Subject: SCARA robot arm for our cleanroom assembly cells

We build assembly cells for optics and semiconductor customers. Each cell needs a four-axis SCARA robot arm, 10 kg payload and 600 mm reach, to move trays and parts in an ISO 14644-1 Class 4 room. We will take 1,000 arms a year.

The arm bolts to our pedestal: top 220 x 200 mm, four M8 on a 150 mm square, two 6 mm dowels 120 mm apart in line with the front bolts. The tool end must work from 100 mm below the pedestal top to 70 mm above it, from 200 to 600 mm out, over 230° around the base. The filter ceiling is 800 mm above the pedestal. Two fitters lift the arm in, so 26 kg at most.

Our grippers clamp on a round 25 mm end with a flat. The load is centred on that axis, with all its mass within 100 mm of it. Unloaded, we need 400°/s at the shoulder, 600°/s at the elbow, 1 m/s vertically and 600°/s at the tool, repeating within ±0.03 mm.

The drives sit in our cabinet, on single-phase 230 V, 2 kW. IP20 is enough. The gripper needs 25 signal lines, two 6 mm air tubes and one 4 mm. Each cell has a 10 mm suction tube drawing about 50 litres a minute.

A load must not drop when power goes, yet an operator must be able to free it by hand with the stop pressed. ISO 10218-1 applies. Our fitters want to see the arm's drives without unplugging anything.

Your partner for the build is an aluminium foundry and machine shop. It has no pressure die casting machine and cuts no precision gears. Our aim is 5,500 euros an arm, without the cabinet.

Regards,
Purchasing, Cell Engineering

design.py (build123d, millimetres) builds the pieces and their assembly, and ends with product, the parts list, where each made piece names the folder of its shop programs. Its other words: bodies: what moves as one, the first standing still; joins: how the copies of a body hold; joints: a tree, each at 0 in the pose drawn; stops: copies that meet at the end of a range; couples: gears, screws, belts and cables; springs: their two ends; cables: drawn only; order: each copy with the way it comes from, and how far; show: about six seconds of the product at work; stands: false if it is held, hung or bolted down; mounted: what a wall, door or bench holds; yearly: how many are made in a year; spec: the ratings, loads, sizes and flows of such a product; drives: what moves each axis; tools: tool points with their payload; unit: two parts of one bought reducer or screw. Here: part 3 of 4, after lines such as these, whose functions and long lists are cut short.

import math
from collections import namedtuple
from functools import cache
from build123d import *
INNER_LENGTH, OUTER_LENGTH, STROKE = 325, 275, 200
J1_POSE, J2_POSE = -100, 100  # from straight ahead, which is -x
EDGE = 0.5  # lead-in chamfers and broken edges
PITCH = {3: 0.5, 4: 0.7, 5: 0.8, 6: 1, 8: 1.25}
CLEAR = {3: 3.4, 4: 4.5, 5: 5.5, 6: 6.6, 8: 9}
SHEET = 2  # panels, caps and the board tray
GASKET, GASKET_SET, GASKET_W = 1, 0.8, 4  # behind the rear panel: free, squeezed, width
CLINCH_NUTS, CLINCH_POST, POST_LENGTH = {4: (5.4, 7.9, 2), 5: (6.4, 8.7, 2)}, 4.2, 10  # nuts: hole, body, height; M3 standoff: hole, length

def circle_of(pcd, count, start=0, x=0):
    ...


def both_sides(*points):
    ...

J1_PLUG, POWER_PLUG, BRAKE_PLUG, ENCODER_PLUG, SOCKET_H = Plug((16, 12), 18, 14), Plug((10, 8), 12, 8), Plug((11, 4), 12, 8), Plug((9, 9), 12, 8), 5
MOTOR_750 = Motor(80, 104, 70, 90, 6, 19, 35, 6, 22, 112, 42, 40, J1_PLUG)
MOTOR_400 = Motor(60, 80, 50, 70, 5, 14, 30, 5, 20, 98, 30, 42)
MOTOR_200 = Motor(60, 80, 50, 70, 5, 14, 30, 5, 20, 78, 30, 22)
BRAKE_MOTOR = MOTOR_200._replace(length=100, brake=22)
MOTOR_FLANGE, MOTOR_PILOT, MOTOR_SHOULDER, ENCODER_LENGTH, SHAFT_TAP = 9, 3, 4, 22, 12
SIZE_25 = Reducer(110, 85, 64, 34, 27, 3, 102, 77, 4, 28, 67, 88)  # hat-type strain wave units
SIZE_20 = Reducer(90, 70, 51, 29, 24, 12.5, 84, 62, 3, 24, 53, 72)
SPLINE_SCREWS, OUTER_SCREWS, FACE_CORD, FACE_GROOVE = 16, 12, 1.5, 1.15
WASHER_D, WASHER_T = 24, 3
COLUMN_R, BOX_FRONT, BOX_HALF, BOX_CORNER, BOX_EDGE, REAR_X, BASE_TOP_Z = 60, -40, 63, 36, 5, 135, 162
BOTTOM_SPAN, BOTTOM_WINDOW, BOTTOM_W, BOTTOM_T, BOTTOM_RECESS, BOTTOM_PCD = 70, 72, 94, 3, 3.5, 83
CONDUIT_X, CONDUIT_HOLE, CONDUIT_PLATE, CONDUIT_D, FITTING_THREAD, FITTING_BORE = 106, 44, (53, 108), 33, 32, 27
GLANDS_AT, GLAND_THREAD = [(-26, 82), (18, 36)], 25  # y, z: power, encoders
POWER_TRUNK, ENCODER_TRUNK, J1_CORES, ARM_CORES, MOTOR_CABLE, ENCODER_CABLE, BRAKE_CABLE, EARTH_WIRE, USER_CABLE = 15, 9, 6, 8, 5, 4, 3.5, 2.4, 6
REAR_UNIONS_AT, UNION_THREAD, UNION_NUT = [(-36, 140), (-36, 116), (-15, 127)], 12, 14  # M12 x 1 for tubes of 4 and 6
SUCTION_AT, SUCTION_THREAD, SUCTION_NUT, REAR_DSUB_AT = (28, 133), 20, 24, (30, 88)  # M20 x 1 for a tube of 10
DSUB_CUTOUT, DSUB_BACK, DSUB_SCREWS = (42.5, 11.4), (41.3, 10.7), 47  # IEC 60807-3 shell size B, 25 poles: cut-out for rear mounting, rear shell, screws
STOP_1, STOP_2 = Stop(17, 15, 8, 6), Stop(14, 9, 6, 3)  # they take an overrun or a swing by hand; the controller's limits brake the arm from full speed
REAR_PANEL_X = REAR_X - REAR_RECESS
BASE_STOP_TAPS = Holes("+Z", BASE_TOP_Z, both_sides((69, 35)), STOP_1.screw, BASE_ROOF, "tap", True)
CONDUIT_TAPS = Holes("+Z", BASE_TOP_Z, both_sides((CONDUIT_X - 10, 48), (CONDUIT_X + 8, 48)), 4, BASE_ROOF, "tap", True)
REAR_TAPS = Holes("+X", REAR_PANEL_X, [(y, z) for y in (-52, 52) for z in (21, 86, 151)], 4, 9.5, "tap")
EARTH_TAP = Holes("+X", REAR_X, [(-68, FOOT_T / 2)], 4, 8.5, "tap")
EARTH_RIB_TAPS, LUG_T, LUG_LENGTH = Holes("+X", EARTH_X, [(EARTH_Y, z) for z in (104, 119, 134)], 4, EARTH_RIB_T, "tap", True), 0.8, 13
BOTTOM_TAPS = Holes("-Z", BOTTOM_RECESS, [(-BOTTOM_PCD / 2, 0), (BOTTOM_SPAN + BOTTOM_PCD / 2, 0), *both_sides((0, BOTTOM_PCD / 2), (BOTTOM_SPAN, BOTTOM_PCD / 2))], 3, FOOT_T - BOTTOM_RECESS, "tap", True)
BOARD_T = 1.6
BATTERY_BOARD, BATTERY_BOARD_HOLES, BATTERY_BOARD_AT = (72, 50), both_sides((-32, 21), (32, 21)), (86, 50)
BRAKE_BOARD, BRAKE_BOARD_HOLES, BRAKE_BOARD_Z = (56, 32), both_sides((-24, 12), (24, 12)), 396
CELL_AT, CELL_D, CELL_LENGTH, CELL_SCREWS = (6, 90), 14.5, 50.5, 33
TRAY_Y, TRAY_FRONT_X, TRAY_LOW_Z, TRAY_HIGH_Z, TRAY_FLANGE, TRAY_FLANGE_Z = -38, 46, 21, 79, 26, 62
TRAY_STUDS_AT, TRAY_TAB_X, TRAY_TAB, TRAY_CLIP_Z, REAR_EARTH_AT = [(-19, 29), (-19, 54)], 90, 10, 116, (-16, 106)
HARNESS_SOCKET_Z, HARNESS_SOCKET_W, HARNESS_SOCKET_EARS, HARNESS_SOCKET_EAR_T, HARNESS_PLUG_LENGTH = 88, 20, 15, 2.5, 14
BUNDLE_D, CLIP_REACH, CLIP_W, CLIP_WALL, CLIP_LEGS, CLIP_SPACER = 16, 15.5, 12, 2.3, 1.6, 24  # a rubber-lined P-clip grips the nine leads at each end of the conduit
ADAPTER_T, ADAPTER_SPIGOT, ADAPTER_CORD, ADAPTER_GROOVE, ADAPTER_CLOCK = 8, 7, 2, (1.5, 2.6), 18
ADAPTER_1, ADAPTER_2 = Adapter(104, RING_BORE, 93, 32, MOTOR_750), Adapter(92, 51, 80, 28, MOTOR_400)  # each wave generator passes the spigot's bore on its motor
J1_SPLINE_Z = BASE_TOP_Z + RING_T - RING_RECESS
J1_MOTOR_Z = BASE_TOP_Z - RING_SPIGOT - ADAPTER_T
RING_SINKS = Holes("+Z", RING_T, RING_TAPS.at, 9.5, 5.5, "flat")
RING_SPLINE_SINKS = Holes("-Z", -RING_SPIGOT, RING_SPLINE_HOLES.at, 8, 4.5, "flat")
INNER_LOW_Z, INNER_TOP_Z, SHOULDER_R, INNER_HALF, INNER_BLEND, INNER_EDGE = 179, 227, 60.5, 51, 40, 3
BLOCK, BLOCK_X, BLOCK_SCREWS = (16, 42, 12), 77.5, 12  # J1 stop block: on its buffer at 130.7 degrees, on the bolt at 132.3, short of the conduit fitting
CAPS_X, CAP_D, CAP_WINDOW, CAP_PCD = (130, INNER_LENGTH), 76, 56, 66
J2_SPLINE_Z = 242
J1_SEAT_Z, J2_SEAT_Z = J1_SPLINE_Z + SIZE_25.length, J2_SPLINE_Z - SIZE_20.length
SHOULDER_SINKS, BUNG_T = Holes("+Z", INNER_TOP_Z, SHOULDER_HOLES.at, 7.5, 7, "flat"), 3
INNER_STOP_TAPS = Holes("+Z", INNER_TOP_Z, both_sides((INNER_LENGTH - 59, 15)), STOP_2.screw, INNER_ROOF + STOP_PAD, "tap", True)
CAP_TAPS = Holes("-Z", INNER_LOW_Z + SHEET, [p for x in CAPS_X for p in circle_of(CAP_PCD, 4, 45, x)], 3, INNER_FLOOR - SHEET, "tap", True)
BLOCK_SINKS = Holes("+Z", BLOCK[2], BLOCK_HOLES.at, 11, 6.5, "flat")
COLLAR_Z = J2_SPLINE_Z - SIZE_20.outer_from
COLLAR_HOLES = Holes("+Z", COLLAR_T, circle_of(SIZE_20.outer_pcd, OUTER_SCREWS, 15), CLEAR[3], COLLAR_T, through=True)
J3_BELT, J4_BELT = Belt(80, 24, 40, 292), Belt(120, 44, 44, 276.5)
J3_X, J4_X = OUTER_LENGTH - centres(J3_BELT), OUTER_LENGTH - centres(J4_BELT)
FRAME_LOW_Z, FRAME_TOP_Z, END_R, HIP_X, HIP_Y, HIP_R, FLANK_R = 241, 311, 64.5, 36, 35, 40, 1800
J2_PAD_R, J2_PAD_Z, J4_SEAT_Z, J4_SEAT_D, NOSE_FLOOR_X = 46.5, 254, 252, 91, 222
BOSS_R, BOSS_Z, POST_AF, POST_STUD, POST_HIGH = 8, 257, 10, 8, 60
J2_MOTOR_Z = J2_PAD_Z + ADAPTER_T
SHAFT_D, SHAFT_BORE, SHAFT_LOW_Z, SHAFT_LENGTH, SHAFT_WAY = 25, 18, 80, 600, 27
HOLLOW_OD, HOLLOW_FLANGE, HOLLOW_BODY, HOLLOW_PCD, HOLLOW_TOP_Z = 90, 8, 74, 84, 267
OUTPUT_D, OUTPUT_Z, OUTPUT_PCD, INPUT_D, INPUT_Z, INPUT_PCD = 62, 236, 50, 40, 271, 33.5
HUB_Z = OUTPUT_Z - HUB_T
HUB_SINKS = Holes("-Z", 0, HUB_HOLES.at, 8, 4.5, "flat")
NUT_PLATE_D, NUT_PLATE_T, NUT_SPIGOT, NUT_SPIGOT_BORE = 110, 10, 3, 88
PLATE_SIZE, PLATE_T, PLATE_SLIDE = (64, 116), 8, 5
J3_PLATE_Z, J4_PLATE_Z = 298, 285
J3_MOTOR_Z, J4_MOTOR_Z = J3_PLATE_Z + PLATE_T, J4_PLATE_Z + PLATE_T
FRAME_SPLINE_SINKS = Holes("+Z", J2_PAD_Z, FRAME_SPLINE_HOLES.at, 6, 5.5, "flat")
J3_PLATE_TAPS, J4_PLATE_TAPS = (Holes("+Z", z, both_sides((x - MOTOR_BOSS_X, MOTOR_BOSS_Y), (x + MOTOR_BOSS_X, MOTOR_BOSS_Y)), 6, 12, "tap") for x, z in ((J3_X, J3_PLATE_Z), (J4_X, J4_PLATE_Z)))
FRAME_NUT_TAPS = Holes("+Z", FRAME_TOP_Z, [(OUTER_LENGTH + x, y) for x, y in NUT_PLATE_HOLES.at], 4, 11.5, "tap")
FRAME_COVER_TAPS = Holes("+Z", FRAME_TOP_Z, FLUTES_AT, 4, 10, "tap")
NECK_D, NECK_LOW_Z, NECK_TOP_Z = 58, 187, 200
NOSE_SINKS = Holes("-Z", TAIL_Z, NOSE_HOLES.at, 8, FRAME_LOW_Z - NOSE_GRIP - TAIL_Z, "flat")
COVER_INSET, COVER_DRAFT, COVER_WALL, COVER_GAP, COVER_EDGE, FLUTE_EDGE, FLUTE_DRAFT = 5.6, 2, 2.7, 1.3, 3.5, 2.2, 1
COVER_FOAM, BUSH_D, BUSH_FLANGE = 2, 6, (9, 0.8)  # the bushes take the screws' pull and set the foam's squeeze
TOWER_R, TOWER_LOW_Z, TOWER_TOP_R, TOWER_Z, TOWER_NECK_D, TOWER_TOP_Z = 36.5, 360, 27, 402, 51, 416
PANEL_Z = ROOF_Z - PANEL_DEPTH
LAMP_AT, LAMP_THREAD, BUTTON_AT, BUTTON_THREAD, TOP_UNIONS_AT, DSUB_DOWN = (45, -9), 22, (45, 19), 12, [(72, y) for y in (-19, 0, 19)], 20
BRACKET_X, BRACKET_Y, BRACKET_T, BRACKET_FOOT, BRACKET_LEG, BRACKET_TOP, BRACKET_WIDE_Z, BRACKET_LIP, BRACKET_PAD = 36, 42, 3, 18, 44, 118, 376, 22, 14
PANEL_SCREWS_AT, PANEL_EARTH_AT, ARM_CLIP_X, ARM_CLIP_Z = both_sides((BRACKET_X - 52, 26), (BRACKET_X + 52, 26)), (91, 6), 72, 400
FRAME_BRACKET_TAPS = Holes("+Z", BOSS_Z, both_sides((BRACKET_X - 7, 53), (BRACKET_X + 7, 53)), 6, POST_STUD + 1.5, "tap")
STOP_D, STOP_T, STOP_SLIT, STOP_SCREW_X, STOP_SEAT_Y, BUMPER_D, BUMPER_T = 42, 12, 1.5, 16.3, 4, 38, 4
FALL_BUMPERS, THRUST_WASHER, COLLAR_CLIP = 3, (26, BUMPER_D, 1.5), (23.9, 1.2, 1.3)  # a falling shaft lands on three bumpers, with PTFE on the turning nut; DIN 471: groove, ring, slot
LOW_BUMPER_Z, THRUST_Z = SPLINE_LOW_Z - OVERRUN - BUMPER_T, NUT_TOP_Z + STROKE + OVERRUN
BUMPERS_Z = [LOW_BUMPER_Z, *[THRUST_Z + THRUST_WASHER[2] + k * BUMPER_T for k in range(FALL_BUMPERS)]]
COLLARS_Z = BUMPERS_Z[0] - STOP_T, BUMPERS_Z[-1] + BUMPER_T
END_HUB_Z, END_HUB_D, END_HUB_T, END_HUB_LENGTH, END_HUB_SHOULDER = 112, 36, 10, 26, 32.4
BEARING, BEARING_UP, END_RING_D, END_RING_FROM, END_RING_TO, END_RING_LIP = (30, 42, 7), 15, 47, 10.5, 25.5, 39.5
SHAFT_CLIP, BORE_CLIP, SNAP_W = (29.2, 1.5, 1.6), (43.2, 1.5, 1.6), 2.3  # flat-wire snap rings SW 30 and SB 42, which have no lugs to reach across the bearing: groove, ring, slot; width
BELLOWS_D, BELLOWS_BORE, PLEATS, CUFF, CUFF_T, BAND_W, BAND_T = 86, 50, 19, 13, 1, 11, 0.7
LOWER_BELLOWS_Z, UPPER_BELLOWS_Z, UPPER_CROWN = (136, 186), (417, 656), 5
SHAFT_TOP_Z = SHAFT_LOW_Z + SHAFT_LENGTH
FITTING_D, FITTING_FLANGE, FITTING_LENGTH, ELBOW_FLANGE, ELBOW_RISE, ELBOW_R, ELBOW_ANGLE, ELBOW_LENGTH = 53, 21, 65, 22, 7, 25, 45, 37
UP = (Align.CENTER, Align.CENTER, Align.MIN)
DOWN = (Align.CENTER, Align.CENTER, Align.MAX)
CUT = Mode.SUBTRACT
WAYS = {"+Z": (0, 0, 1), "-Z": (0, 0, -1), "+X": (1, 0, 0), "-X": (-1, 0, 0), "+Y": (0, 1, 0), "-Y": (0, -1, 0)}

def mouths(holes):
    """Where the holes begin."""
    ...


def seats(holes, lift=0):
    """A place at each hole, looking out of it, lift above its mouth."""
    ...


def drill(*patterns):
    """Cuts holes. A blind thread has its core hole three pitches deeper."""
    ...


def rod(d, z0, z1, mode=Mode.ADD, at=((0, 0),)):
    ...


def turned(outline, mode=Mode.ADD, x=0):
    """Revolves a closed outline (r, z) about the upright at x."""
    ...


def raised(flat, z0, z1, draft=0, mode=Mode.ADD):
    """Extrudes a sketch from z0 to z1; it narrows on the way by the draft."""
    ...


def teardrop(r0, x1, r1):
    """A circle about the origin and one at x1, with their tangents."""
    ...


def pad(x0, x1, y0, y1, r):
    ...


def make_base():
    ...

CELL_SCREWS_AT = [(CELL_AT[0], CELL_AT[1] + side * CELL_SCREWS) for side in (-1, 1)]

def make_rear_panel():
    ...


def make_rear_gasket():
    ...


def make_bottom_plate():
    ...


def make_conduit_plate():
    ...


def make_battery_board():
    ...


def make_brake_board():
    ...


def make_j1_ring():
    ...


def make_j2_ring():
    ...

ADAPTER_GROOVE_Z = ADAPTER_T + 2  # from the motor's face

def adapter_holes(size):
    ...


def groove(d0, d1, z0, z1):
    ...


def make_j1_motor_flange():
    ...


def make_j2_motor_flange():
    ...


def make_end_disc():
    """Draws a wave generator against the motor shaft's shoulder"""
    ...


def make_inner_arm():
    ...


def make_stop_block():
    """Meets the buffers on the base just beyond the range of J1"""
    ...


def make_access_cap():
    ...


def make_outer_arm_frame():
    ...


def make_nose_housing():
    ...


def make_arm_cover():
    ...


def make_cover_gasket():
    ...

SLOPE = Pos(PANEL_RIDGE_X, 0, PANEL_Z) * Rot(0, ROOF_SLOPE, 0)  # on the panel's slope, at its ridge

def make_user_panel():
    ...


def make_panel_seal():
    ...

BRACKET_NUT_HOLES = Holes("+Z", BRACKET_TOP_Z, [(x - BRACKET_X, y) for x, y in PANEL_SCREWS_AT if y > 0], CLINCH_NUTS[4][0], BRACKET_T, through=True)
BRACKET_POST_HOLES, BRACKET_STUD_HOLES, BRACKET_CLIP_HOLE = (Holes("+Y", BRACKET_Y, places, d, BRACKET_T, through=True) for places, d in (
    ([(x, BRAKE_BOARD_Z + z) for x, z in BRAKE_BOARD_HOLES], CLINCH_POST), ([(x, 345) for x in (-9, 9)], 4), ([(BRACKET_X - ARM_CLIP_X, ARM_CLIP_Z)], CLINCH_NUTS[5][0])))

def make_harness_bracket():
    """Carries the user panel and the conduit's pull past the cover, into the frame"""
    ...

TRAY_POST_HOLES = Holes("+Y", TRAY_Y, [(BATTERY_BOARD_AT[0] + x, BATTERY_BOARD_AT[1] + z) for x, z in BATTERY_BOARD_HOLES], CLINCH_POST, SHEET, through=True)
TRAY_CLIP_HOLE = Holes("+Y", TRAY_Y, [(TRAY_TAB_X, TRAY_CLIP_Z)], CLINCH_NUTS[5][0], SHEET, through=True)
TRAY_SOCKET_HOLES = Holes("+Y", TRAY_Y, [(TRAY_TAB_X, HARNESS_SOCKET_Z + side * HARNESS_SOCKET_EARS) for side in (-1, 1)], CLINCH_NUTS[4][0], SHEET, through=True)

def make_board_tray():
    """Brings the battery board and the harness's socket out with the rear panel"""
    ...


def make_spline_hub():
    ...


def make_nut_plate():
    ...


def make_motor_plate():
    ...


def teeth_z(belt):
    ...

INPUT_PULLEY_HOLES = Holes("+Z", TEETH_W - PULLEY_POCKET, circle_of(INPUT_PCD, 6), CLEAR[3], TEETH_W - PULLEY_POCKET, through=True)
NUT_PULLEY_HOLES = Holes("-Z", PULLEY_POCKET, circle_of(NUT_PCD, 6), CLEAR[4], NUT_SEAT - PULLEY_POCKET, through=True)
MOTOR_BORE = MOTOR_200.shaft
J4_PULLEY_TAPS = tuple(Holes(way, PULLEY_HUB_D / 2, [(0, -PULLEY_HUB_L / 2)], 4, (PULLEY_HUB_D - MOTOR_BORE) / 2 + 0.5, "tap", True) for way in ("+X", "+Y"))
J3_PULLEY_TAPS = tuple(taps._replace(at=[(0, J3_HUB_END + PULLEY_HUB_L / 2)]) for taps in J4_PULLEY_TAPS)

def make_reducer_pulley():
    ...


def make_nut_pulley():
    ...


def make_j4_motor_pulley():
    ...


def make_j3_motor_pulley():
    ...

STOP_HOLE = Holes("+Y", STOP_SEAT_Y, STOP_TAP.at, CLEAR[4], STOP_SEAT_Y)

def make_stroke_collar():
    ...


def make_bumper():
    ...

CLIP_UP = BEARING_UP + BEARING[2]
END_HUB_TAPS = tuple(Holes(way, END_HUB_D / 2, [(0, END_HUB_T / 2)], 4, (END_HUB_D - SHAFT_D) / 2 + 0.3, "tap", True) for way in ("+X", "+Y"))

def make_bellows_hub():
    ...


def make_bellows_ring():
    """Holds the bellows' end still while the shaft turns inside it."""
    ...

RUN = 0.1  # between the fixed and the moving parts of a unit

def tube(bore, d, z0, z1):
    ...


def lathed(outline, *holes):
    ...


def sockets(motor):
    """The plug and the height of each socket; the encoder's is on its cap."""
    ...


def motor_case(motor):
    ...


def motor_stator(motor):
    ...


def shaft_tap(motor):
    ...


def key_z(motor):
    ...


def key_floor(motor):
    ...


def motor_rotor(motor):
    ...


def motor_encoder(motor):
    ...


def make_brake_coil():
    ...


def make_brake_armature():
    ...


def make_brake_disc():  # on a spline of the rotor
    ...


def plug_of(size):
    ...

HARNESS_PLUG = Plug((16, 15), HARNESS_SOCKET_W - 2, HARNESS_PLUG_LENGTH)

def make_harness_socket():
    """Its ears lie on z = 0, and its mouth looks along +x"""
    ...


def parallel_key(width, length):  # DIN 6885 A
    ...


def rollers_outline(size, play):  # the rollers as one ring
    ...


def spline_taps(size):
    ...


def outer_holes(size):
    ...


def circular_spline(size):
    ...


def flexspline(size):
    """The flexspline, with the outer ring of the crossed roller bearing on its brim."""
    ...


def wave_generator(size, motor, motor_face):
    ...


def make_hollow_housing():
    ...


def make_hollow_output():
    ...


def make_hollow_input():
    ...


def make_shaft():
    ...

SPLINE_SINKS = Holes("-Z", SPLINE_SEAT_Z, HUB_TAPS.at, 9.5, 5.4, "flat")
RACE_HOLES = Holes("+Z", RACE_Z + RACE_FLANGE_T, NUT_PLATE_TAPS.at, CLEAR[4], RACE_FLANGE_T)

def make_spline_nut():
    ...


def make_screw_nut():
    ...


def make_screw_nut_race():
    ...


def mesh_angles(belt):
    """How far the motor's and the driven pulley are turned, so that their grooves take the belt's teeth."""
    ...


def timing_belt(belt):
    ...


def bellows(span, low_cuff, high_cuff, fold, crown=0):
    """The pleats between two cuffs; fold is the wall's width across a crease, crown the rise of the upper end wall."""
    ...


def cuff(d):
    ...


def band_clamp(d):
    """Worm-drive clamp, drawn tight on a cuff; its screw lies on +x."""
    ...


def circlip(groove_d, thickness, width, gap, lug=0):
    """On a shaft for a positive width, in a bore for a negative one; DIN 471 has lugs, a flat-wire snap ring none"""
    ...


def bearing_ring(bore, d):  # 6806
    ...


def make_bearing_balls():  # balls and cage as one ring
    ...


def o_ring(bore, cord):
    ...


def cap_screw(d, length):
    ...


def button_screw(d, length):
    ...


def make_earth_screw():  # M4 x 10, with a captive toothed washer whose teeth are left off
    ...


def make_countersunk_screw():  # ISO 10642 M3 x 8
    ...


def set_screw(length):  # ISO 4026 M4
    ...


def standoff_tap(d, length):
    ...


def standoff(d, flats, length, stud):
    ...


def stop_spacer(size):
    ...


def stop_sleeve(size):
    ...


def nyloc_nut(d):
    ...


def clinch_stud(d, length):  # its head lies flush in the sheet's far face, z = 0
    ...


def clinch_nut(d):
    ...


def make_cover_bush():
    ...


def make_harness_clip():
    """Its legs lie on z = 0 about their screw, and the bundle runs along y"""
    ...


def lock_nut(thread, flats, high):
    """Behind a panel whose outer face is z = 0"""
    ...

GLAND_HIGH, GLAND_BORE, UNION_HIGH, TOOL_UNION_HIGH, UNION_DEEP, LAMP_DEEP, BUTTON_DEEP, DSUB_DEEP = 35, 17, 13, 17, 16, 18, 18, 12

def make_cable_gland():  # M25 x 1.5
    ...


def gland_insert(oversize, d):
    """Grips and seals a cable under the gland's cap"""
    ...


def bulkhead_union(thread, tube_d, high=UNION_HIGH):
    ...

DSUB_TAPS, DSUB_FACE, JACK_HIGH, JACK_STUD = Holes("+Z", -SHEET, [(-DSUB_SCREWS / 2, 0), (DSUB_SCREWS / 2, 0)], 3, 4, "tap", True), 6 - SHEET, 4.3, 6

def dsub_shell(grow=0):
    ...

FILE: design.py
def make_dsub_socket():
    """25 poles, behind a panel whose outer face is z = 0; two jack screws hold it."""
    with BuildPart() as socket_:
        raised(pad(-26.5, 26.5, -6.25, 6.25, 1.5), -SHEET - 1, -SHEET)
        rod(5.5, -SHEET - DSUB_TAPS.depth, -SHEET, at=DSUB_TAPS.at)
        raised(dsub_shell(), -SHEET, DSUB_FACE)
        with BuildSketch(Plane.XY.offset(-SHEET)):
            RectangleRounded(*DSUB_BACK, 3)
        extrude(amount=SHEET - DSUB_DEEP)
        rod(1.1, DSUB_FACE - 3, DSUB_FACE, CUT, [(2.77 * (k - count / 2 + 0.5), y) for y, count in ((-1.4, 13), (1.4, 12)) for k in range(count)])
        drill(DSUB_TAPS)
    return socket_.part


def make_socket_cap():
    with BuildPart() as cap:
        raised(dsub_shell(1), 1, 12)
        raised(dsub_shell(-0.2), 1, 10.8, mode=CUT)
    return cap.part


def make_lamp():
    with BuildPart() as lamp:
        with BuildSketch(Plane.XZ):
            with BuildLine():
                Polyline((0, 20), (0, -LAMP_DEEP), (LAMP_THREAD / 2, -LAMP_DEEP), (LAMP_THREAD / 2, 0), (13, 0), (13, 10))
                EllipticalCenterArc((0, 10), 13, 10)
            make_face()
        revolve(axis=Axis.Z)
    return lamp.part


BUTTON_TRAVEL, BUTTON_HEAD, BUTTON_TABS = 1.5, 1.5, 5


def make_button_body():
    with BuildPart() as body:
        turned([(0, -BUTTON_DEEP), (5, -BUTTON_DEEP), (5, -12), (BUTTON_THREAD / 2, -12), (BUTTON_THREAD / 2, 0), (7, 0), (7, BUTTON_HEAD, 0.8), (0, BUTTON_HEAD)])
        with Locations((-2.5, 0, -BUTTON_DEEP), (2.5, 0, -BUTTON_DEEP)):
            Box(0.5, 2.2, BUTTON_TABS, align=DOWN)
            with Locations((0, 0, 2 - BUTTON_TABS)):
                Cylinder(0.6, 1, rotation=(0, 90, 0), mode=CUT)
        rod(9.2, -1.1 - BUTTON_TRAVEL, BUTTON_HEAD, CUT)
    return body.part


def make_button_cap():
    with BuildPart() as cap:
        rod(9, -1, BUTTON_HEAD + 2)
        fillet(cap.edges().sort_by(Axis.Z)[-1], 0.25)
    return cap.part


def make_earth_lug():  # its wire leaves along +x
    with BuildPart() as lug:
        raised(teardrop(4.25, LUG_LENGTH - 5, 1.7), 0, LUG_T)
        with Locations((LUG_LENGTH - 2.5, 0, 2.1)):
            Cylinder(2, 5, rotation=(0, 90, 0))
            Cylinder(1.2, 5, rotation=(0, 90, 0), mode=CUT)
        rod(4.3, 0, LUG_T, CUT)
    return lug.part


def conduit_socket(z0, z1):
    """The end of a fitting that takes the conduit, with its locking ring and six catches."""
    turned([(0, z0), (19, z0), (19, z1 - 30), (20.3, z1 - 29), (20.8, z1 - 5), (18.5, z1 - 4), (18.5, z1 - 2), (21.5, z1 - 1.5), (21.5, z1), (0, z1)])
    with Locations((0, 0, z1 - 19)):
        with PolarLocations(20.5, 6):
            Box(3, 9, 4, mode=CUT)
    rod(CONDUIT_D + 1, z1 - 24, z1, CUT)


def fitting_flange(high):
    turned([(0, -10), (FITTING_THREAD / 2, -10, EDGE), (FITTING_THREAD / 2, 0), (FITTING_D / 2, 0, EDGE), (FITTING_D / 2, high, 1.5), (0, high)])


def make_straight_fitting():
    with BuildPart() as fitting:
        fitting_flange(FITTING_FLANGE)
        groove(FITTING_D - 1, FITTING_D + 1, 6, 7)  # seam of the flange's collar, and its two release slots
        with Locations((0, 0, FITTING_FLANGE - 4)):
            with PolarLocations(FITTING_D / 2, 2, 45):
                Box(4, 8, 2, mode=CUT)
        conduit_socket(FITTING_FLANGE, FITTING_LENGTH)
        rod(FITTING_BORE, -10, FITTING_LENGTH, CUT)
    return fitting.part


def swivel_outline(play):
    return [(0, 3 - play), (20 + play, 3 - play), (20 + play, 8 + play), (17 + play, 8 + play), (17 + play, ELBOW_FLANGE + RUN), (0, ELBOW_FLANGE + RUN)]


def make_swivel_base():
    with BuildPart() as base:
        fitting_flange(ELBOW_FLANGE)
        turned(swivel_outline(RUN), CUT)
        rod(FITTING_BORE, -10, ELBOW_FLANGE, CUT)
    return base.part


BEND_Z = ELBOW_FLANGE + ELBOW_RISE
ELBOW_END = Pos(-ELBOW_R, 0, BEND_Z) * Rot(0, -ELBOW_ANGLE, 0) * Pos(ELBOW_R, 0, 0)  # where the bend ends, looking along the conduit


def make_swivel_elbow():
    with BuildPart() as end:
        conduit_socket(0, ELBOW_LENGTH)
        rod(FITTING_BORE, 0, ELBOW_LENGTH, CUT)
    with BuildPart() as elbow:
        turned(swivel_outline(0))
        rod(38, ELBOW_FLANGE + RUN, BEND_Z)
        rod(FITTING_BORE, 0, BEND_Z, CUT)
        with BuildSketch(Plane.XY.offset(BEND_Z)):
            Circle(19)
            Circle(FITTING_BORE / 2, mode=CUT)
        revolve(axis=Axis((-ELBOW_R, 0, BEND_Z), (0, -1, 0)), revolution_arc=ELBOW_ANGLE)
        add(end.part.moved(ELBOW_END))
    return elbow.part


CELL_UP, HOLDER_FLOOR = 10, 4  # from the panel


def make_cell_holder():  # for one AA cell, which lies along y
    with BuildPart() as holder:
        with BuildSketch():
            SlotCenterToCenter(2 * CELL_SCREWS, 8, rotation=90)
        extrude(amount=HOLDER_FLOOR)
        Box(CELL_D + 3, CELL_LENGTH + 5, CELL_UP + 3, align=UP)
        with Locations((0, 0, CELL_UP)):
            Cylinder(CELL_D / 2, CELL_LENGTH, rotation=(90, 0, 0), mode=CUT)
        rod(CLEAR[3], 0, CELL_UP, CUT, both_sides((0, CELL_SCREWS)))
    return holder.part


def make_cell():  # IEC size AA
    return lathed([(0, 0), (CELL_D / 2, 0, EDGE), (CELL_D / 2, CELL_LENGTH - 1.5, EDGE), (2.5, CELL_LENGTH - 1.5), (2.5, CELL_LENGTH), (0, CELL_LENGTH)])


# ======== Places ========
def up(z):
    return Pos(0, 0, z)


FLIP = Rot(180, 0, 0)
ARM_1 = Rot(0, 0, 180 + J1_POSE)
ELBOW_1 = ARM_1 * Pos(INNER_LENGTH, 0, 0)
ARM_2 = ELBOW_1 * Rot(0, 0, J2_POSE)
NOSE = ARM_2 * Pos(OUTER_LENGTH, 0, 0)
(J3_MESH, NUT_MESH), (J4_MESH, INPUT_MESH) = mesh_angles(J3_BELT), mesh_angles(J4_BELT)
J3_AXIS, J4_AXIS = ARM_2 * Pos(J3_X, 0, 0), ARM_2 * Pos(J4_X, 0, 0)
J3_TURN, J4_TURN = J3_AXIS * Rot(0, 0, J3_MESH), J4_AXIS * Rot(0, 0, J4_MESH)
NUT_TURN, INPUT_TURN = NOSE * Rot(0, 0, NUT_MESH), NOSE * Rot(0, 0, INPUT_MESH)
J1_MOTOR, J2_MOTOR = up(J1_MOTOR_Z), ARM_2 * up(J2_MOTOR_Z) * Rot(0, 180, 0)
J3_MOTOR, J4_MOTOR = J3_AXIS * up(J3_MOTOR_Z) * Rot(0, 0, -90) * FLIP, J4_AXIS * up(J4_MOTOR_Z) * Rot(0, 180, 0)
J3_ROTOR, J4_ROTOR = J3_TURN * up(J3_MOTOR_Z) * FLIP, J4_TURN * up(J4_MOTOR_Z) * FLIP
J3_PULLEY, J4_PULLEY = J3_TURN * up(teeth_z(J3_BELT)), J4_TURN * up(teeth_z(J4_BELT))
MOTORS = [(J1_MOTOR, MOTOR_750), (J2_MOTOR, MOTOR_400), (J3_MOTOR, BRAKE_MOTOR), (J4_MOTOR, MOTOR_200)]
J1_UNIT, J2_UNIT, J2_HAT = up(J1_SPLINE_Z), J2_MOTOR * up(J2_MOTOR_Z - J2_SPLINE_Z), ELBOW_1 * up(J2_SPLINE_Z) * FLIP
REAR = Plane.YZ.offset(REAR_PANEL_X).location
REAR_FACE, PANEL, CONDUIT_SEAT = REAR * up(SHEET), ARM_2 * up(PANEL_Z), Pos(CONDUIT_X, 0, BASE_TOP_Z + SHEET)
STOP_BLOCK = ARM_1 * Pos(BLOCK_X, 0, INNER_LOW_Z) * FLIP
BATTERY_PLACE = Plane((BATTERY_BOARD_AT[0], TRAY_Y - SHEET + POST_LENGTH, BATTERY_BOARD_AT[1]), WAYS["-X"], WAYS["+Y"]).location
HOLDER = REAR * Pos(*CELL_AT) * Rot(0, 180, 0)
DSUBS = [REAR_FACE * Pos(*REAR_DSUB_AT) * Rot(0, 0, 90), ARM_2 * SLOPE * Pos(DSUB_DOWN, 0) * Rot(0, 0, 90)]
REAR_UNIONS, TOOL_UNIONS = [REAR_FACE * Pos(*p) for p in REAR_UNIONS_AT], [PANEL * Pos(*p) for p in TOP_UNIONS_AT]
BRACKETS = [ARM_2 * Pos(BRACKET_X, 0, 0) * Rot(0, 0, turn) for turn in (0, 180)]
BRAKE_BOARD_PLACE = BRACKETS[0] * Pos(0, BRACKET_Y - POST_LENGTH, BRAKE_BOARD_Z) * Rot(90, 0, 0)
HARNESS_SOCKET = Plane((TRAY_TAB_X, TRAY_Y, HARNESS_SOCKET_Z), WAYS["-X"], WAYS["+Y"]).location
CLIP_SEATS = [Plane(mouths(TRAY_CLIP_HOLE)[0], WAYS["+X"], WAYS["+Y"]).location, BRACKETS[1] * Plane(mouths(BRACKET_CLIP_HOLE)[0], WAYS["-Z"], WAYS["-Y"]).offset(BRACKET_T).location]
CLIPS = [CLIP_SEATS[0] * up(CLIP_SPACER), CLIP_SEATS[1]]
ENDS = [NOSE * up(END_HUB_Z), NOSE * up(SHAFT_TOP_Z) * FLIP]
COLLARS = [NOSE * up(z) for z in COLLARS_Z]
LOWER_CUFF, NOSE_CUFF, TOWER_CUFF, UPPER_CUFF = (NOSE * up(z + side * CUFF / 2) for span in (LOWER_BELLOWS_Z, UPPER_BELLOWS_Z) for z, side in zip(span, (-1, 1)))
EARTH_SEATS = [Plane(p, WAYS["-Y"], WAYS["+X"]).location for p in mouths(EARTH_RIB_TAPS)]  # one lug to a screw or stud; x is the way that it points
EARTH_STUDS = [(REAR * Pos(*REAR_EARTH_AT) * FLIP * Rot(0, 0, 180), SHEET),  # seat, and the sheet under it
               *[(BRACKETS[1] * Plane(p, WAYS["+Z"], WAYS["-Y"]).offset(BRACKET_T).location, BRACKET_T) for p in mouths(BRACKET_STUD_HOLES)],
               (PANEL * Pos(*PANEL_EARTH_AT, -SHEET) * FLIP * Rot(0, 0, 90), SHEET)]
EARTH_LUGS = [*EARTH_SEATS, *[place for place, _ in EARTH_STUDS]]
SEAL_Z = ADAPTER_GROOVE_Z + ADAPTER_GROOVE[1] / 2


def motor_screws(place, motor):
    return [place * Pos(x, y, -MOTOR_FLANGE) * FLIP for x, y in circle_of(motor.pcd, 4, 45)]


def disc_place(place, motor):
    return place * up(motor.shaft_length + 1)


def key_place(place, motor):
    return place * Pos(key_floor(motor), 0, key_z(motor))


def plug_place(place, motor, name):
    return place * Pos(motor.frame / 2 + SOCKET_H, 0, sockets(motor)[name][1])


def set_screw_place(place, taps, tip, length):
    return place * seats(taps, tip + length - taps.level)[0]


def pulley_screws(place, patterns):
    """One set screw on the key and one on the shaft."""
    return [set_screw_place(place, taps, tip, 5) for taps, tip in zip(patterns, (key_floor(MOTOR_200) + MOTOR_200.key, MOTOR_BORE / 2))]

if __name__ == "__main__":
    end_disc, motor_plate, bracket, cap = make_end_disc(), make_motor_plate(), make_harness_bracket(), make_access_cap()
    power_plug, encoder_plug, clip, earth_screw, jack_screw = plug_of(POWER_PLUG), plug_of(ENCODER_PLUG), make_harness_clip(), make_earth_screw(), standoff(3, 5, JACK_HIGH, JACK_STUD)
    key_14, collar, bumper, end_hub, end_ring = parallel_key(MOTOR_400.key, MOTOR_400.key_length), make_stroke_collar(), make_bumper(), make_bellows_hub(), make_bellows_ring()
    gland, dsub, sunk_screw, fitting_nut = make_cable_gland(), make_dsub_socket(), make_countersunk_screw(), lock_nut(FITTING_THREAD, 36, 4)
    union_6, tool_union_6, end_band = bulkhead_union(UNION_THREAD, 6), bulkhead_union(UNION_THREAD, 6, TOOL_UNION_HIGH), band_clamp(END_RING_D)
    board_post, long_post, lug = tube(3, CLINCH_POST, 0, POST_LENGTH), standoff(6, POST_AF, POST_HIGH, POST_STUD), make_earth_lug()
    assembly = Compound(children=[
        Location() * make_base(),  # Base-1
        REAR * up(-GASKET_SET) * make_rear_gasket(),  # Rear gasket-1
        REAR * make_rear_panel(),  # Rear panel-1
        *[p * cap_screw(4, 10) for p in seats(REAR_TAPS, SHEET)],  # Rear panel screw
        seats(EARTH_TAP)[0] * button_screw(4, 6),  # Earth screw-1
        *[p * lug for p in EARTH_LUGS],  # Earth lug
        *[p * up(LUG_T) * earth_screw for p in EARTH_SEATS],  # Earth lug screw
        *[p * up(-sheet) * clinch_stud(4, 12) for p, sheet in EARTH_STUDS],  # Earth stud
        *[p * up(LUG_T) * nyloc_nut(4) for p, _ in EARTH_STUDS],  # Earth nut
        *[REAR_FACE * Pos(*p) * gland for p in GLANDS_AT],  # Cable gland
        REAR_FACE * Pos(*GLANDS_AT[0]) * gland_insert(0.6, POWER_TRUNK),  # Power gland insert-1
        REAR_FACE * Pos(*GLANDS_AT[1]) * gland_insert(1.4, ENCODER_TRUNK),  # Encoder gland insert-1
        *[REAR_FACE * Pos(*p) * lock_nut(GLAND_THREAD, 30, 3.5) for p in GLANDS_AT],  # Gland nut
        *[p * union_6 for p in REAR_UNIONS[:2]],  # Air union 6
        REAR_UNIONS[2] * bulkhead_union(UNION_THREAD, 4),  # Air union 4-1
        *[p * lock_nut(UNION_THREAD, UNION_NUT, 3) for p in REAR_UNIONS + TOOL_UNIONS],  # Union nut
        REAR_FACE * Pos(*SUCTION_AT) * bulkhead_union(SUCTION_THREAD, 10),  # Suction union-1
        REAR_FACE * Pos(*SUCTION_AT) * lock_nut(SUCTION_THREAD, SUCTION_NUT, 3),  # Suction nut-1
        *[p * dsub for p in DSUBS],  # User socket
        *[p * Pos(*q) * jack_screw for p in DSUBS for q in DSUB_TAPS.at],  # Jack screw
        *[REAR_FACE * Pos(*p) * FLIP * clinch_stud(3, 12) for p in CELL_SCREWS_AT],  # Cell holder stud
        HOLDER * make_cell_holder(),  # Cell holder-1
        *[HOLDER * Pos(*p, HOLDER_FLOOR) * nyloc_nut(3) for p in both_sides((0, CELL_SCREWS))],  # Cell holder nut
        HOLDER * Pos(0, CELL_LENGTH / 2, CELL_UP) * Rot(90, 0, 0) * make_cell(),  # Encoder cell-1
        *[REAR_FACE * Pos(*p) * FLIP * clinch_stud(4, 12) for p in TRAY_STUDS_AT],  # Tray stud
        Location() * make_board_tray(),  # Board tray-1
        *[REAR * Pos(*p, -SHEET) * FLIP * nyloc_nut(4) for p in TRAY_STUDS_AT],  # Tray nut
        *[p * board_post for p in seats(TRAY_POST_HOLES, -SHEET)],  # Battery board post
        BATTERY_PLACE * make_battery_board(),  # Battery board-1
        *[BATTERY_PLACE * Pos(*p, BOARD_T) * button_screw(3, 6) for p in BATTERY_BOARD_HOLES],  # Battery board screw
        *[p * FLIP * clinch_nut(4) for p in seats(TRAY_SOCKET_HOLES, -SHEET)],  # Harness socket nut
        HARNESS_SOCKET * make_harness_socket(),  # Harness socket-1
        *[p * button_screw(4, 8) for p in seats(TRAY_SOCKET_HOLES, HARNESS_SOCKET_EAR_T)],  # Harness socket screw
        HARNESS_SOCKET * Pos(HARNESS_SOCKET_W / 2, 0, HARNESS_SOCKET_W / 2) * plug_of(HARNESS_PLUG),  # Harness plug-1
        *[p * up(-sheet) * FLIP * clinch_nut(5) for p, sheet in zip(CLIP_SEATS, (SHEET, BRACKET_T))],  # Clip nut
        CLIP_SEATS[0] * tube(5.3, 10, 0, CLIP_SPACER),  # Clip spacer-1
        *[p * clip for p in CLIPS],  # Harness clip
        CLIPS[0] * up(CLIP_LEGS) * button_screw(5, 30),  # Base clip screw with thread lock-1
        CLIPS[1] * up(CLIP_LEGS) * button_screw(5, 8),  # Arm clip screw with thread lock-1
        up(BOTTOM_RECESS - BOTTOM_T) * make_bottom_plate(),  # Bottom plate-1
        *[p * sunk_screw for p in seats(BOTTOM_TAPS, BOTTOM_T)],  # Bottom screw
        CONDUIT_SEAT * up(-SHEET) * make_conduit_plate(),  # Conduit plate-1
        *[p * button_screw(4, 10) for p in seats(CONDUIT_TAPS, SHEET)],  # Conduit plate screw
        CONDUIT_SEAT * make_straight_fitting(),  # Conduit fitting-1
        *[p * fitting_nut for p in (CONDUIT_SEAT, PANEL)],  # Conduit nut
        *[p * stop_sleeve(STOP_1) for p in seats(BASE_STOP_TAPS)],  # J1 stop buffer
        *[p * stop_spacer(STOP_1) for p in seats(BASE_STOP_TAPS)],  # J1 stop spacer
        *[p * cap_screw(STOP_1.screw, 16) for p in seats(BASE_STOP_TAPS, STOP_1.spacer)],  # J1 stop bolt

        up(BASE_TOP_Z) * make_j1_ring(),  # J1 ring-1
        *[up(BASE_TOP_Z) * p * cap_screw(5, 16) for p in seats(RING_SINKS, -RING_SINKS.depth)],  # J1 ring screw
        J1_UNIT * circular_spline(SIZE_25),  # J1 circular spline-1
        J1_UNIT * lathed(rollers_outline(SIZE_25, 0)),  # J1 crossed rollers-1
        ARM_1 * J1_UNIT * flexspline(SIZE_25),  # J1 flexspline-1
        J1_UNIT * wave_generator(SIZE_25, MOTOR_750, J1_MOTOR_Z - J1_SPLINE_Z),  # J1 wave generator-1
        *[up(BASE_TOP_Z) * p * cap_screw(4, 16) for p in seats(RING_SPLINE_SINKS, -RING_SPLINE_SINKS.depth)],  # J1 spline screw
        J1_UNIT * up(FACE_GROOVE / 2) * o_ring(SIZE_25.spline_seal, FACE_CORD),  # J1 spline seal-1
        up(J1_SEAT_Z - FACE_GROOVE / 2) * o_ring(SIZE_25.arm_seal, FACE_CORD),  # J1 arm seal-1
        J1_MOTOR * make_j1_motor_flange(),  # J1 motor flange-1
        J1_MOTOR * up(SEAL_Z) * o_ring(ADAPTER_1.spigot - 2 * ADAPTER_GROOVE[0], ADAPTER_CORD),  # J1 flange seal-1
        J1_MOTOR * up(MOTOR_PILOT + FACE_GROOVE / 2) * o_ring(MOTOR_750.pilot - 2 * FACE_CORD, FACE_CORD),  # J1 motor seal-1
        *[J1_MOTOR * p * cap_screw(4, 16) for p in seats(adapter_holes(ADAPTER_1)[0])],  # J1 flange screw
        J1_MOTOR * motor_case(MOTOR_750),  # J1 motor case-1
        J1_MOTOR * motor_stator(MOTOR_750),  # J1 motor stator-1
        J1_MOTOR * motor_rotor(MOTOR_750),  # J1 motor rotor-1
        J1_MOTOR * motor_encoder(MOTOR_750),  # J1 encoder-1
        *[p * cap_screw(6, 16) for p in motor_screws(J1_MOTOR, MOTOR_750)],  # J1 motor screw
        key_place(J1_MOTOR, MOTOR_750) * parallel_key(MOTOR_750.key, MOTOR_750.key_length),  # J1 key-1
        *[disc_place(*m) * end_disc for m in MOTORS[:2]],  # End disc
        *[disc_place(*m) * up(WASHER_T) * cap_screw(5, 12) for m in MOTORS[:2]],  # End screw with thread lock
        plug_place(*MOTORS[0], "power") * plug_of(J1_PLUG),  # J1 power plug-1
        *[plug_place(*m, "power") * power_plug for m in MOTORS[1:]],  # Motor plug
        *[plug_place(*m, "encoder") * encoder_plug for m in MOTORS],  # Encoder plug
        plug_place(*MOTORS[2], "brake") * plug_of(BRAKE_PLUG),  # Brake plug-1

        ARM_1 * make_inner_arm(),  # Inner arm-1
        *[ARM_1 * p * cap_screw(4, 25) for p in seats(SHOULDER_SINKS, -SHOULDER_SINKS.depth)],  # Shoulder screw
        *[ARM_1 * p * lathed([(0, 0.5 - BUNG_T), (SHOULDER_SINKS.d / 2 + 0.2, 0.5 - BUNG_T, EDGE), (SHOULDER_SINKS.d / 2 + 0.2, 0), (0, 0)]) for p in seats(SHOULDER_SINKS)],  # Screw plug
        STOP_BLOCK * make_stop_block(),  # J1 stop block-1
        *[STOP_BLOCK * p * cap_screw(6, 16) for p in seats(BLOCK_SINKS, -BLOCK_SINKS.depth)],  # Stop block screw
        *[ARM_1 * Pos(x, 0, INNER_LOW_Z) * cap for x in CAPS_X],  # Access cap
        *[ARM_1 * p * button_screw(3, 6) for p in seats(CAP_TAPS, SHEET)],  # Access cap screw with thread lock
        *[ARM_1 * p * stop_sleeve(STOP_2) for p in seats(INNER_STOP_TAPS)],  # J2 stop buffer
        *[ARM_1 * p * stop_spacer(STOP_2) for p in seats(INNER_STOP_TAPS)],  # J2 stop spacer
        *[ARM_1 * p * cap_screw(STOP_2.screw, 16) for p in seats(INNER_STOP_TAPS, STOP_2.spacer)],  # J2 stop bolt with thread lock

        J2_UNIT * circular_spline(SIZE_20),  # J2 circular spline-1
        J2_UNIT * lathed(rollers_outline(SIZE_20, 0)),  # J2 crossed rollers-1
        J2_HAT * flexspline(SIZE_20),  # J2 flexspline-1
        J2_UNIT * wave_generator(SIZE_20, MOTOR_400, J2_SPLINE_Z - J2_MOTOR_Z),  # J2 wave generator-1
        ELBOW_1 * up(COLLAR_Z) * make_j2_ring(),  # J2 ring-1
        *[ELBOW_1 * up(COLLAR_Z) * p * cap_screw(3, 25) for p in seats(COLLAR_HOLES)],  # J2 ring screw
        J2_UNIT * up(FACE_GROOVE / 2) * o_ring(SIZE_20.spline_seal, FACE_CORD),  # J2 spline seal-1
        ELBOW_1 * up(J2_SEAT_Z + FACE_GROOVE / 2) * o_ring(SIZE_20.arm_seal, FACE_CORD),  # J2 arm seal-1
        ARM_2 * make_outer_arm_frame(),  # Outer arm frame-1
        *[ARM_2 * p * cap_screw(3, 12) for p in seats(FRAME_SPLINE_SINKS, -FRAME_SPLINE_SINKS.depth)],  # J2 spline screw
        J2_MOTOR * make_j2_motor_flange(),  # J2 motor flange-1
        J2_MOTOR * up(SEAL_Z) * o_ring(ADAPTER_2.spigot - 2 * ADAPTER_GROOVE[0], ADAPTER_CORD),  # J2 flange seal-1
        J2_MOTOR * up(MOTOR_PILOT + FACE_GROOVE / 2) * o_ring(MOTOR_400.pilot - 2 * FACE_CORD, FACE_CORD),  # J2 motor seal-1
        *[J2_MOTOR * p * cap_screw(4, 16) for p in seats(adapter_holes(ADAPTER_2)[0])],  # J2 flange screw
        J2_MOTOR * motor_case(MOTOR_400),  # J2 motor case-1
        J2_MOTOR * motor_stator(MOTOR_400),  # J2 motor stator-1
        J2_MOTOR * motor_rotor(MOTOR_400),  # J2 motor rotor-1
        J2_MOTOR * motor_encoder(MOTOR_400),  # J2 encoder-1
        *[p * cap_screw(5, 16) for p in motor_screws(J2_MOTOR, MOTOR_400)],  # J2 motor screw
        key_place(J2_MOTOR, MOTOR_400) * key_14,  # J2 key-1

        NOSE * make_hollow_housing(),  # J4 reducer housing-1
        NOSE * make_hollow_output(),  # J4 reducer output-1
        INPUT_TURN * make_hollow_input(),  # J4 reducer input-1
        *[NOSE * Pos(*p, J4_SEAT_Z + HOLLOW_FLANGE) * cap_screw(3, 16) for p in circle_of(HOLLOW_PCD, OUTER_SCREWS)],  # J4 reducer screw
        INPUT_TURN * up(INPUT_Z) * make_reducer_pulley(),  # Reducer pulley-1
        *[INPUT_TURN * up(INPUT_Z) * p * cap_screw(3, 12) for p in seats(INPUT_PULLEY_HOLES)],  # Reducer pulley screw with thread lock
        NOSE * up(HUB_Z) * make_spline_hub(),  # Spline hub-1
        *[NOSE * up(HUB_Z) * p * cap_screw(4, 12) for p in seats(HUB_SINKS, -HUB_SINKS.depth)],  # Spline hub screw with thread lock
        NOSE * make_spline_nut(),  # Spline nut-1
        *[NOSE * p * cap_screw(5, 12) for p in seats(SPLINE_SINKS, -SPLINE_SINKS.depth)],  # Spline nut screw with thread lock
        *[p * motor_plate for p in (J4_AXIS * up(J4_PLATE_Z), J3_AXIS * up(J3_PLATE_Z))],  # Motor plate
        *[ARM_2 * p * tube(6.4, 12, 0, 1.6) for p in seats(J4_PLATE_TAPS, PLATE_T) + seats(J3_PLATE_TAPS, PLATE_T)],  # Plate washer
        *[ARM_2 * p * cap_screw(6, 20) for p in seats(J4_PLATE_TAPS, PLATE_T + 1.6) + seats(J3_PLATE_TAPS, PLATE_T + 1.6)],  # Plate screw
        J4_MOTOR * motor_case(MOTOR_200),  # J4 motor case-1
        J4_MOTOR * motor_stator(MOTOR_200),  # J4 motor stator-1
        J4_ROTOR * motor_rotor(MOTOR_200),  # J4 motor rotor-1
        J4_MOTOR * motor_encoder(MOTOR_200),  # J4 encoder-1
        *[p * cap_screw(5, 16) for p in motor_screws(J4_MOTOR, MOTOR_200)],  # J4 motor screw
        key_place(J4_ROTOR, MOTOR_200) * key_14,  # J4 key-1
        J4_PULLEY * make_j4_motor_pulley(),  # J4 motor pulley-1
        *[p * set_screw(5) for p in pulley_screws(J4_PULLEY, J4_PULLEY_TAPS)],  # J4 set screw with thread lock
        J4_AXIS * up(J4_BELT.z) * timing_belt(J4_BELT),  # J4 belt-1

        NOSE * make_shaft(),  # Shaft-1
        NUT_TURN * make_screw_nut(),  # Screw nut-1
        NOSE * make_screw_nut_race(),  # Screw nut bearing ring-1
        NOSE * up(FRAME_TOP_Z) * make_nut_plate(),  # Nut plate-1
        *[NOSE * p * cap_screw(4, 16) for p in seats(RACE_HOLES)],  # Nut flange screw
        *[ARM_2 * p * cap_screw(4, 20) for p in seats(FRAME_NUT_TAPS, NUT_PLATE_T)],  # Nut plate screw
        NUT_TURN * up(teeth_z(J3_BELT)) * make_nut_pulley(),  # Nut pulley-1
        *[NUT_TURN * up(teeth_z(J3_BELT)) * p * cap_screw(4, 25) for p in seats(NUT_PULLEY_HOLES)],  # Nut pulley screw with thread lock
        J3_MOTOR * motor_case(BRAKE_MOTOR),  # J3 motor case-1
        J3_MOTOR * motor_stator(BRAKE_MOTOR),  # J3 motor stator-1
        J3_ROTOR * motor_rotor(BRAKE_MOTOR),  # J3 motor rotor-1
        J3_MOTOR * motor_encoder(BRAKE_MOTOR),  # J3 encoder-1
        J3_MOTOR * make_brake_coil(),  # Brake coil-1
        J3_MOTOR * make_brake_armature(),  # Brake armature-1
        J3_ROTOR * make_brake_disc(),  # Brake disc-1
        *[p * cap_screw(5, 16) for p in motor_screws(J3_MOTOR, BRAKE_MOTOR)],  # J3 motor screw
        key_place(J3_ROTOR, BRAKE_MOTOR) * key_14,  # J3 key-1
        J3_PULLEY * make_j3_motor_pulley(),  # J3 motor pulley-1
        *[p * set_screw(5) for p in pulley_screws(J3_PULLEY, J3_PULLEY_TAPS)],  # J3 set screw with thread lock
        J3_AXIS * up(J3_BELT.z) * timing_belt(J3_BELT),  # J3 belt-1

        *[ARM_2 * p * long_post for p in seats(FRAME_BRACKET_TAPS)],  # Bracket post
        *[p * bracket for p in BRACKETS],  # Harness bracket
        *[ARM_2 * p * cap_screw(6, 12) for p in seats(FRAME_BRACKET_TAPS, POST_HIGH + BRACKET_T)],  # Bracket screw with thread lock
        *[p * q * FLIP * clinch_nut(4) for p in BRACKETS for q in seats(BRACKET_NUT_HOLES, -BRACKET_T)],  # Panel nut
        *[BRAKE_BOARD_PLACE * Pos(*p, -POST_LENGTH) * board_post for p in BRAKE_BOARD_HOLES],  # Brake board post
        BRAKE_BOARD_PLACE * make_brake_board(),  # Brake board-1
        *[BRAKE_BOARD_PLACE * Pos(*p, BOARD_T) * button_screw(3, 6) for p in BRAKE_BOARD_HOLES],  # Brake board screw with thread lock
        ARM_2 * make_user_panel(),  # User panel-1
        *[PANEL * Pos(*p) * button_screw(4, 8) for p in PANEL_SCREWS_AT],  # User panel screw with thread lock
        *[p * tool_union_6 for p in TOOL_UNIONS[:2]],  # Tool union 6
        TOOL_UNIONS[2] * bulkhead_union(UNION_THREAD, 4, TOOL_UNION_HIGH),  # Tool union 4-1
        DSUBS[1] * make_socket_cap(),  # Socket cap-1
        PANEL * Pos(*LAMP_AT) * make_lamp(),  # Lamp-1
        PANEL * Pos(*LAMP_AT) * lock_nut(LAMP_THREAD, 26, 2.5),  # Lamp nut-1
        PANEL * Pos(*BUTTON_AT) * make_button_body(),  # Brake release switch-1
        PANEL * Pos(*BUTTON_AT) * make_button_cap(),  # Brake release button-1
        PANEL * Pos(*BUTTON_AT) * lock_nut(BUTTON_THREAD, 14, 3),  # Button nut-1
        PANEL * make_swivel_base(),  # Swivel base-1
        PANEL * make_swivel_elbow(),  # Swivel elbow-1
        ARM_2 * make_panel_seal(),  # Panel seal-1
        ARM_2 * up(FRAME_TOP_Z) * make_cover_gasket(),  # Cover gasket-1
        ARM_2 * make_arm_cover(),  # Arm cover-1
        *[ARM_2 * p * make_cover_bush() for p in seats(FRAME_COVER_TAPS)],  # Cover bush
        *[ARM_2 * p * cap_screw(4, 12) for p in seats(FRAME_COVER_TAPS, COVER_GAP + COVER_WALL + BUSH_FLANGE[1])],  # Cover screw
        NOSE * make_nose_housing(),  # Nose housing-1
        *[NOSE * p * cap_screw(4, 16) for p in seats(NOSE_SINKS, -NOSE_SINKS.depth)],  # Nose screw

        *[NOSE * up(z) * bumper for z in BUMPERS_Z],  # Bumper
        NOSE * up(THRUST_Z) * tube(*THRUST_WASHER[:2], 0, THRUST_WASHER[2]),  # Thrust washer-1
        *[p * collar for p in COLLARS],  # Stroke collar
        *[p * up(z) * circlip(*COLLAR_CLIP[:2], 2.6, 4.2, lug=4.4) for p, z in zip(COLLARS, (-COLLAR_CLIP[1], STOP_T))],  # Collar circlip
        *[p * seats(STOP_HOLE)[0] * cap_screw(4, 12) for p in COLLARS],  # Collar screw with thread lock
        *[p * end_hub for p in ENDS],  # Bellows hub
        *[set_screw_place(p, taps, SHAFT_D / 2, 5) * set_screw(5) for p in ENDS for taps in END_HUB_TAPS],  # Hub set screw with thread lock
        *[p * up(BEARING_UP) * bearing_ring(BEARING[0], 34.2) for p in ENDS],  # Bellows bearing inner ring
        *[p * up(BEARING_UP) * bearing_ring(37.8, BEARING[1]) for p in ENDS],  # Bellows bearing outer ring
        *[p * up(BEARING_UP) * make_bearing_balls() for p in ENDS],  # Bellows bearing balls
        *[p * up(CLIP_UP) * circlip(*SHAFT_CLIP[:2], SNAP_W, 4) for p in ENDS],  # Shaft circlip
        *[p * up(BEARING_UP - BORE_CLIP[1]) * circlip(*BORE_CLIP[:2], -SNAP_W, 7) for p in ENDS],  # Bore circlip
        *[p * end_ring for p in ENDS],  # Bellows ring
        NOSE * bellows(LOWER_BELLOWS_Z, END_RING_D, NECK_D, 5),  # Lower bellows-1
        NOSE * bellows(UPPER_BELLOWS_Z, TOWER_NECK_D, END_RING_D, 2, UPPER_CROWN),  # Upper bellows-1
        LOWER_CUFF * cuff(END_RING_D),  # Lower bellows ring cuff-1
        UPPER_CUFF * cuff(END_RING_D),  # Upper bellows ring cuff-1
        NOSE_CUFF * cuff(NECK_D),  # Lower bellows nose cuff-1
        TOWER_CUFF * cuff(TOWER_NECK_D),  # Upper bellows tower cuff-1
        *[p * end_band for p in (LOWER_CUFF, UPPER_CUFF)],  # Ring band clamp
        NOSE_CUFF * band_clamp(NECK_D),  # Nose band clamp-1
        TOWER_CUFF * band_clamp(TOWER_NECK_D),  # Tower band clamp-1
    ])


# ======== Product ========
def made(folder, material, finish):
    return {"folder": folder, "material": material, "finish": finish}


def bought(name, material, finish, grams, *threads):
    return {"bought": name, "material": material, "finish": finish, "grams": grams, **({"threads": [t for some in threads for t in some]} if threads else {})}


def tapped(holes):
    way = Vector(WAYS[holes.way])
    return [{"male": False, "d": holes.d, "pitch": PITCH[holes.d], "from": p, "to": tuple(Vector(p) - way * holes.depth)} for p in mouths(holes)]


def thread(male, d, pitch, z0, z1):
    return [{"male": male, "d": d, "pitch": pitch, "from": (0, 0, z0), "to": (0, 0, z1)}]


def servo_name(watts, torque, motor):
    name = f"AC servo motor {watts} W, {torque} N m rated, 6000 rpm at most, frame {motor.frame}, 230 V, with shaft seal and 23-bit multi-turn absolute encoder"
    return name + " and spring-applied brake 1.5 N m, 24 V" * bool(motor.brake)


def servo(axis, watts, torque, motor, grams):
    name = servo_name(watts, torque, motor)
    return {f"{axis} motor case": bought(name, "aluminium", "black paint", grams[0]), f"{axis} motor stator": bought(name, "electrical steel, copper", "copper", grams[1]),
            f"{axis} motor rotor": bought(name, "steel, magnets", "bright steel", grams[2], tapped(shaft_tap(motor))), f"{axis} encoder": bought(name, "PBT-GF30", "dark grey plastic", grams[3])}

def hat_unit(axis, name, size, grams):
    return {f"{axis} circular spline": bought(name, "alloy steel", "bright steel", grams[0], tapped(spline_taps(size))), f"{axis} crossed rollers": bought(name, "bearing steel", "ground steel", grams[1]),
            f"{axis} flexspline": bought(name, "alloy steel", "blackened steel", grams[2], *([tapped(outer_holes(size))] if size is SIZE_25 else [])), f"{axis} wave generator": bought(name, "alloy steel", "bright steel", grams[3])}


def post(d, length, stud, grams):
    return bought(f"hexagon standoff M{d} x {length}, male-female, stud {stud}", "steel", "zinc steel", grams, tapped(standoff_tap(d, length)), thread(True, d, PITCH[d], 0, -stud))


def nut(d, pitch, high, grams, material="nickel brass", finish="nickel"):
    return bought(f"hex lock nut M{d}x{pitch}", material, finish, grams, thread(False, d, pitch, -SHEET, -SHEET - high))


def union(d, tube_d, grams, high=UNION_HIGH):
    return bought(f"bulkhead push-in union M{d}x1 for {tube_d} mm tube, {high + UNION_DEEP} long", "nickel brass", "nickel", grams, thread(True, d, 1, 0, -UNION_DEEP))


def seal(bore, cord):
    return {"bought": f"ORING {bore:g}x{cord:g}", "material": "rubber NBR", "finish": "black rubber"}


def band(d):
    return bought(f"worm-drive hose clamp for {d + 2 * CUFF_T} mm, band {BAND_W} wide", "stainless steel 304", "stainless steel", 22)


CAST, BAR, WHITE, BRIGHT = "aluminium A356", "aluminium 6061-T6", "#e4e4e6 paint", "stainless steel"
HOLLOW = "strain wave reducer for a SCARA quill, made to order, 90 across, bore 27, 50 to 1, 25 N m, with crossed roller bearing"  # the stock size 20 has a bore of 21
SCREW_SPLINE = "ball screw spline 25 x 25, hollow, 600 long, with rotary nut on angular contact bearings"
BRAKE = servo_name(200, 0.64, BRAKE_MOTOR)
END_BEARING = "sealed ball bearing 6806-2RS, 30 x 42 x 7"
BUTTON = "panel push button 12 mm, momentary, raised, 2 A"
LOWER_BELLOWS, UPPER_BELLOWS = (f"round cleanroom bellows {BELLOWS_D} x {BELLOWS_BORE}, stroke {STROKE}, cuffs {END_RING_D} and {d}" for d in (NECK_D, TOWER_NECK_D))
SWIVEL = "swivel conduit elbow 45 deg, M32 x 1.5, for conduit 33"
SCREWS = {  # piece: size, copies
    "Rear panel screw": ("ISO4762 M4x10", 6), "Earth screw": ("ISO7380 M4x6", 1), "Earth stud": ("STUD M4x12", len(EARTH_STUDS)), "Earth nut": ("ISO10511 M4", len(EARTH_STUDS)),
    "Harness socket nut": ("CLINCH M4", 2), "Harness socket screw": ("ISO7380 M4x8", 2), "Cell holder stud": ("STUD M3x12", 2), "Cell holder nut": ("ISO10511 M3", 2), "Tray stud": ("STUD M4x12", 2), "Tray nut": ("ISO10511 M4", 2),
    "Battery board post": ("STANDOFF M3x10", 4), "Battery board screw": ("ISO7380 M3x6", 4), "Base clip screw with thread lock": ("ISO7380 M5x30", 1), "Arm clip screw with thread lock": ("ISO7380 M5x8", 1), "Clip nut": ("CLINCH M5", 2),
    "Bottom screw": ("ISO10642 M3x8", 6), "Conduit plate screw": ("ISO7380 M4x10", 4), "J1 stop bolt": ("ISO4762 M8x16", 2),
    "J1 ring screw": ("ISO4762 M5x16", 8), "J1 spline screw": ("ISO4762 M4x16", SPLINE_SCREWS), "J1 flange screw": ("ISO4762 M4x16", 4), "J1 motor screw": ("ISO4762 M6x16", 4),
    "End screw with thread lock": ("ISO4762 M5x12", 2), "Shoulder screw": ("ISO4762 M4x25", OUTER_SCREWS), "Access cap screw with thread lock": ("ISO7380 M3x6", 8), "Stop block screw": ("ISO4762 M6x16", 2), "J2 stop bolt with thread lock": ("ISO4762 M6x16", 2),
    "J2 ring screw": ("ISO4762 M3x25", OUTER_SCREWS), "J2 spline screw": ("ISO4762 M3x12", SPLINE_SCREWS), "J2 flange screw": ("ISO4762 M4x16", 4), "J2 motor screw": ("ISO4762 M5x16", 4),
    "J4 reducer screw": ("ISO4762 M3x16", OUTER_SCREWS), "Reducer pulley screw with thread lock": ("ISO4762 M3x12", 6), "Spline hub screw with thread lock": ("ISO4762 M4x12", 8), "Spline nut screw with thread lock": ("ISO4762 M5x12", 4),
    "Plate screw": ("ISO4762 M6x20", 8), "Plate washer": ("ISO7089 M6", 8), "J4 motor screw": ("ISO4762 M5x16", 4), "J4 set screw with thread lock": ("ISO4026 M4x5", 2),
    "Nut flange screw": ("ISO4762 M4x16", 6), "Nut plate screw": ("ISO4762 M4x20", 4), "Nut pulley screw with thread lock": ("ISO4762 M4x25", 6), "J3 motor screw": ("ISO4762 M5x16", 4),
    "J3 set screw with thread lock": ("ISO4026 M4x5", 2), "Bracket screw with thread lock": ("ISO4762 M6x12", 4), "Panel nut": ("CLINCH M4", 4), "Brake board post": ("STANDOFF M3x10", 4), "Brake board screw with thread lock": ("ISO7380 M3x6", 4),
    "User panel screw with thread lock": ("ISO7380 M4x8", 4), "Cover screw": ("ISO4762 M4x12", 4), "Nose screw": ("ISO4762 M4x16", 3), "Collar screw with thread lock": ("ISO4762 M4x12", 2), "Hub set screw with thread lock": ("ISO4026 M4x5", 4)}
OUTSIDE = "Rear panel screw", "Cover screw", "Hub set screw with thread lock"  # stainless; the black screws are of class 12.9
